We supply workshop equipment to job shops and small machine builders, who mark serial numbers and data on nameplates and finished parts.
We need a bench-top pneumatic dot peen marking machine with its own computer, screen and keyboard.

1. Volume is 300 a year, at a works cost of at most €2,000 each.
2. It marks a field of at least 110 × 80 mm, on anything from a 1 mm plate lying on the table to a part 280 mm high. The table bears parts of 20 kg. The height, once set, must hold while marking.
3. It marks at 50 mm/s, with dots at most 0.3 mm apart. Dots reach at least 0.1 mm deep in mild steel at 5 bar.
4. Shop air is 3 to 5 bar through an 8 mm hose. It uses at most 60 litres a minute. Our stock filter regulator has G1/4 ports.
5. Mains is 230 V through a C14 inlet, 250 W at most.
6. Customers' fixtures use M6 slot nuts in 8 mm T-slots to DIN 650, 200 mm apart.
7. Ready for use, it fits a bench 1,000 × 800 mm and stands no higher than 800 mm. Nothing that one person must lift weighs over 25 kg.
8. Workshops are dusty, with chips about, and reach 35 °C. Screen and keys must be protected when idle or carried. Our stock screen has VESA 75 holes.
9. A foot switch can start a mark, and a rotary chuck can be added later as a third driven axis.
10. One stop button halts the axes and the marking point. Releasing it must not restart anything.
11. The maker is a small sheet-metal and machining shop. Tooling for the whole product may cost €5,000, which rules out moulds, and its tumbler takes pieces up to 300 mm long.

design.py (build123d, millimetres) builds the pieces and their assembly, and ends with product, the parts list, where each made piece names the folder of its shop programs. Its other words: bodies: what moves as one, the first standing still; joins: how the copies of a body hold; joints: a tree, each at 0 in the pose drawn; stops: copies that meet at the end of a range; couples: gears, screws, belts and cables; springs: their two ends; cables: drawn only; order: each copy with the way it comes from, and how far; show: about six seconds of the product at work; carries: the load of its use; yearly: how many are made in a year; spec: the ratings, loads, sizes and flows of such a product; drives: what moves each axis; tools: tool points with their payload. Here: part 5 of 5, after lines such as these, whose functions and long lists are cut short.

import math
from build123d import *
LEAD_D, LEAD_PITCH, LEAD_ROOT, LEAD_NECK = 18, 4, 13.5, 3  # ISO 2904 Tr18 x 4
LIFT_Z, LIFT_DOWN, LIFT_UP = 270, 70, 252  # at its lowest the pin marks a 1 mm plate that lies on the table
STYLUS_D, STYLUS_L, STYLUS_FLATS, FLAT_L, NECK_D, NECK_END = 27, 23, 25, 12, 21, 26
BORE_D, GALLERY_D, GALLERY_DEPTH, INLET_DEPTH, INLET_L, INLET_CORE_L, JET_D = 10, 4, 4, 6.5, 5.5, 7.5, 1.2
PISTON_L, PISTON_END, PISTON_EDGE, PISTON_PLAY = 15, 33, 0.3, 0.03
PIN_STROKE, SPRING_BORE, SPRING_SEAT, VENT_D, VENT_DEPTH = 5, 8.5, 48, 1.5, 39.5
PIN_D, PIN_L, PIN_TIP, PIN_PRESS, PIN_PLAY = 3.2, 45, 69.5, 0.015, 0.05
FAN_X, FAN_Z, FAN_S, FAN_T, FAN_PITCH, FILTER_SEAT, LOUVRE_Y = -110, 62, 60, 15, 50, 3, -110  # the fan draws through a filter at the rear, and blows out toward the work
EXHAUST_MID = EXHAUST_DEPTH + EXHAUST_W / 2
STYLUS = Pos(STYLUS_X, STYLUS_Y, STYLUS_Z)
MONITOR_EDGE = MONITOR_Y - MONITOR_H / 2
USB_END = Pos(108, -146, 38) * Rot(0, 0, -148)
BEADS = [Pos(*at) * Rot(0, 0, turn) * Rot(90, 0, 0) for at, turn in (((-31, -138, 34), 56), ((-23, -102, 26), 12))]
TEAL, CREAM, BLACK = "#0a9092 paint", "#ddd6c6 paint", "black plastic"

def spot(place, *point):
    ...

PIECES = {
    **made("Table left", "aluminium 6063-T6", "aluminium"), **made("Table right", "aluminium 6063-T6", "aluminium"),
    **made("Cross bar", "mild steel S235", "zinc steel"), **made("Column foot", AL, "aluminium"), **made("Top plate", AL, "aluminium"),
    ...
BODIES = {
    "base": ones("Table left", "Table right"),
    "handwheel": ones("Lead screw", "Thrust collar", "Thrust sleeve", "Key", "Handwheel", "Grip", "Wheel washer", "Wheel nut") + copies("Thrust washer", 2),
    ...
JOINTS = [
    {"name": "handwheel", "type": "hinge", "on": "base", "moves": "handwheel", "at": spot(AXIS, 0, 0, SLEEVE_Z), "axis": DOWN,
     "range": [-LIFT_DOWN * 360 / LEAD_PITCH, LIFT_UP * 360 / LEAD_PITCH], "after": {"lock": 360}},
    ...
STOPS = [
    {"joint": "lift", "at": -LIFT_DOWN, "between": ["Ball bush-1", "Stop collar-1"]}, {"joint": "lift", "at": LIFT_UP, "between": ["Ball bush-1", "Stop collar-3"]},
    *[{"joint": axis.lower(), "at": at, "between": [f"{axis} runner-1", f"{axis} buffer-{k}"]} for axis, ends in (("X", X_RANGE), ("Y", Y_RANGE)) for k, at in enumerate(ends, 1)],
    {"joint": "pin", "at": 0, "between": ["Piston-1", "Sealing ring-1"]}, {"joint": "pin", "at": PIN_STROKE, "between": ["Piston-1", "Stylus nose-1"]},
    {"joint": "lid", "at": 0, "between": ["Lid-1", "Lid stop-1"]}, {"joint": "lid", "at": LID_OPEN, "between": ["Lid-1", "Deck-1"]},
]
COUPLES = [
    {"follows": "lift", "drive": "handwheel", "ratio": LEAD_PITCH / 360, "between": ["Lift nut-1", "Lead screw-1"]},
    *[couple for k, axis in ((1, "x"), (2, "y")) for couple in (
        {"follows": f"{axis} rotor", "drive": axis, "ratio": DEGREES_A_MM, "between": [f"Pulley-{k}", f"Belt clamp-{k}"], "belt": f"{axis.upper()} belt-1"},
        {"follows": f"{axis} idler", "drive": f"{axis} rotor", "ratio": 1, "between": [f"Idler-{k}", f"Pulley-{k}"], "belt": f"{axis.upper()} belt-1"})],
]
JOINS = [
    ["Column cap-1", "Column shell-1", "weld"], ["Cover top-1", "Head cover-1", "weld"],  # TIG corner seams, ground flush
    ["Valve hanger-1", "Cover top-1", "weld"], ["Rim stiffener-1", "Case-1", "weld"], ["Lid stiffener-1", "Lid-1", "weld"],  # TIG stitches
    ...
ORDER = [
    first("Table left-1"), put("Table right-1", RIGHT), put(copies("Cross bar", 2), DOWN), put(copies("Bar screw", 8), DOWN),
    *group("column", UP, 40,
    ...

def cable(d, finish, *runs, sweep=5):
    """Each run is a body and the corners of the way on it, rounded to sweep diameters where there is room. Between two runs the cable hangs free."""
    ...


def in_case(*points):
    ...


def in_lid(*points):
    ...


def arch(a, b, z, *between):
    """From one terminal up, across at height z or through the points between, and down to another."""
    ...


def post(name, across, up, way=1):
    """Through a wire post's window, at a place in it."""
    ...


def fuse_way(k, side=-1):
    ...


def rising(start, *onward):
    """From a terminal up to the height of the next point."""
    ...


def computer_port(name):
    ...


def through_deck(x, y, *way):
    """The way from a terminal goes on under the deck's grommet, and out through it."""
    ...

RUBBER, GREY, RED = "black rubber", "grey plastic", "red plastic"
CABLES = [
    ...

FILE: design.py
    cable(4, BLACK, in_case(*arch(fuse_way(-1), computer_port("power"), 68, (-60, -52, 68)))),
    cable(2.5, BLACK, in_case(*rising(fuse_way(0), (-18, 30, 50), *post("lid", 3, -4.5)), (-22, 181, 50), (FAN_X + FAN_S / 2, 181, 50))),
    # into the lid: video, the monitor's 12 V and the free USB lead
    cable(4.5, RUBBER, through_deck(-2.8, -1.5, computer_port("video"), *post("computer", -7, 5), *post("lid", -7, 5)),
          in_lid((14, -172, 57), (14, -166, 42), spot(BEADS[0], 0, 0, 34), spot(BEADS[0], 0, 0, -14), (-59, -118, 26), (-59, MONITOR_EDGE - 26, 26)), sweep=8),
    cable(3.5, RUBBER, through_deck(0, 3.4, fuse_way(1), *post("lid", -4, -1)),
          in_lid((9, -172, 55), (6, -152, 24), spot(BEADS[1], 0, 0, 40), spot(BEADS[1], 0, 0, -10), (-27, MONITOR_EDGE, 26)), sweep=8),
    cable(4, RUBBER, through_deck(3, -1.5, computer_port("usb"), *post("computer", 6, 5), *post("lid", 4, 5)),
          in_lid((21, -172, 58), (14, -160, 50), (-7, -146, 44), (-1, -108, 41), (30, -83, 41), (66, -97, 41), spot(USB_END, 0, -20, 0), spot(USB_END, 0, 0, 0)), sweep=14),
]

# The head is open below, where beam and stylus move. Each belt's runs lie 11 apart between flanged wheels, too close for a finger, and a slide stalls at 60 N.
BELT_PULL, STALL_PULL = 26, 60  # newtons: the belt's working pull; the motor's 0.4 N m in motion on the 6.4 mm pitch radius
PISTON_AREA = math.pi * BORE_D ** 2 / 4

product = {
    "name": "Bench pneumatic dot peen marking machine",
    "yearly": 300,
    "pieces": PIECES,
    "bodies": BODIES,
    "joins": JOINS,
    "joints": JOINTS,
    "stops": STOPS,
    "couples": COUPLES,
    "springs": [{"copy": "Return spring-1", "from": ["carriage", spot(STYLUS, 0, 0, -SPRING_SEAT)], "to": ["pin", spot(STYLUS, 0, 0, -PISTON_END)]}],
    "drives": [
        {"joint": "x", "by": ["Motor stator-1", "Motor rotor-1"], "rated": BELT_PULL, "peak": STALL_PULL, "speed": 50, "brake": False},
        {"joint": "y", "by": ["Motor stator-2", "Motor rotor-2"], "rated": BELT_PULL, "peak": STALL_PULL, "speed": 50, "brake": False},
        {"joint": "pin", "by": ["Stylus body-1", "Piston-1"], "rated": round(0.4 * PISTON_AREA), "peak": round(0.5 * PISTON_AREA), "speed": 2000, "brake": False},  # at 4 and 5 bar
    ],
    "tools": [{"on": "Carbide pin-1", "at": spot(STYLUS, 0, 0, -PIN_TIP), "payload_kg": 0}],
    "cables": CABLES,
    "order": ORDER,
    "carries": [{"on": ["Table left-1", "Table right-1"], "newtons": 200}],
    "show": [
        {"move": {"lock": 360}, "seconds": 0.4}, {"move": {"handwheel": -(LIFT_DOWN - 2) * 360 / LEAD_PITCH}, "seconds": 1.4}, {"move": {"lock": 0}, "seconds": 0.3},
        *[step for x, y in ((-25, -60), (35, -60), (95, -60), (95, 10), (-25, 10)) for step in (
            {"move": {"x": x, "y": y}, "seconds": 0.6}, {"move": {"pin": PIN_STROKE}, "seconds": 0.1}, {"move": {"pin": 0}, "seconds": 0.1})],
    ],
    "spec": {
        "grams": 28200,
        "volts": 230, "watts": 250,
        "mates": [["Monitor-1", "VESA 75"], ["Regulator body-1", "G1/4"]],
        "flows": [{"of": "air", "bar": 5, "in": spot(STYLUS, STYLUS_FLATS / 2 + 8, 0, -INLET_DEPTH), "out": spot(STYLUS, 0, STYLUS_D / 2 - 1, -EXHAUST_MID),
                   "open": {"pin": PIN_STROKE}, "shut": {"pin": 0}, "bore": 1}],
    },
}
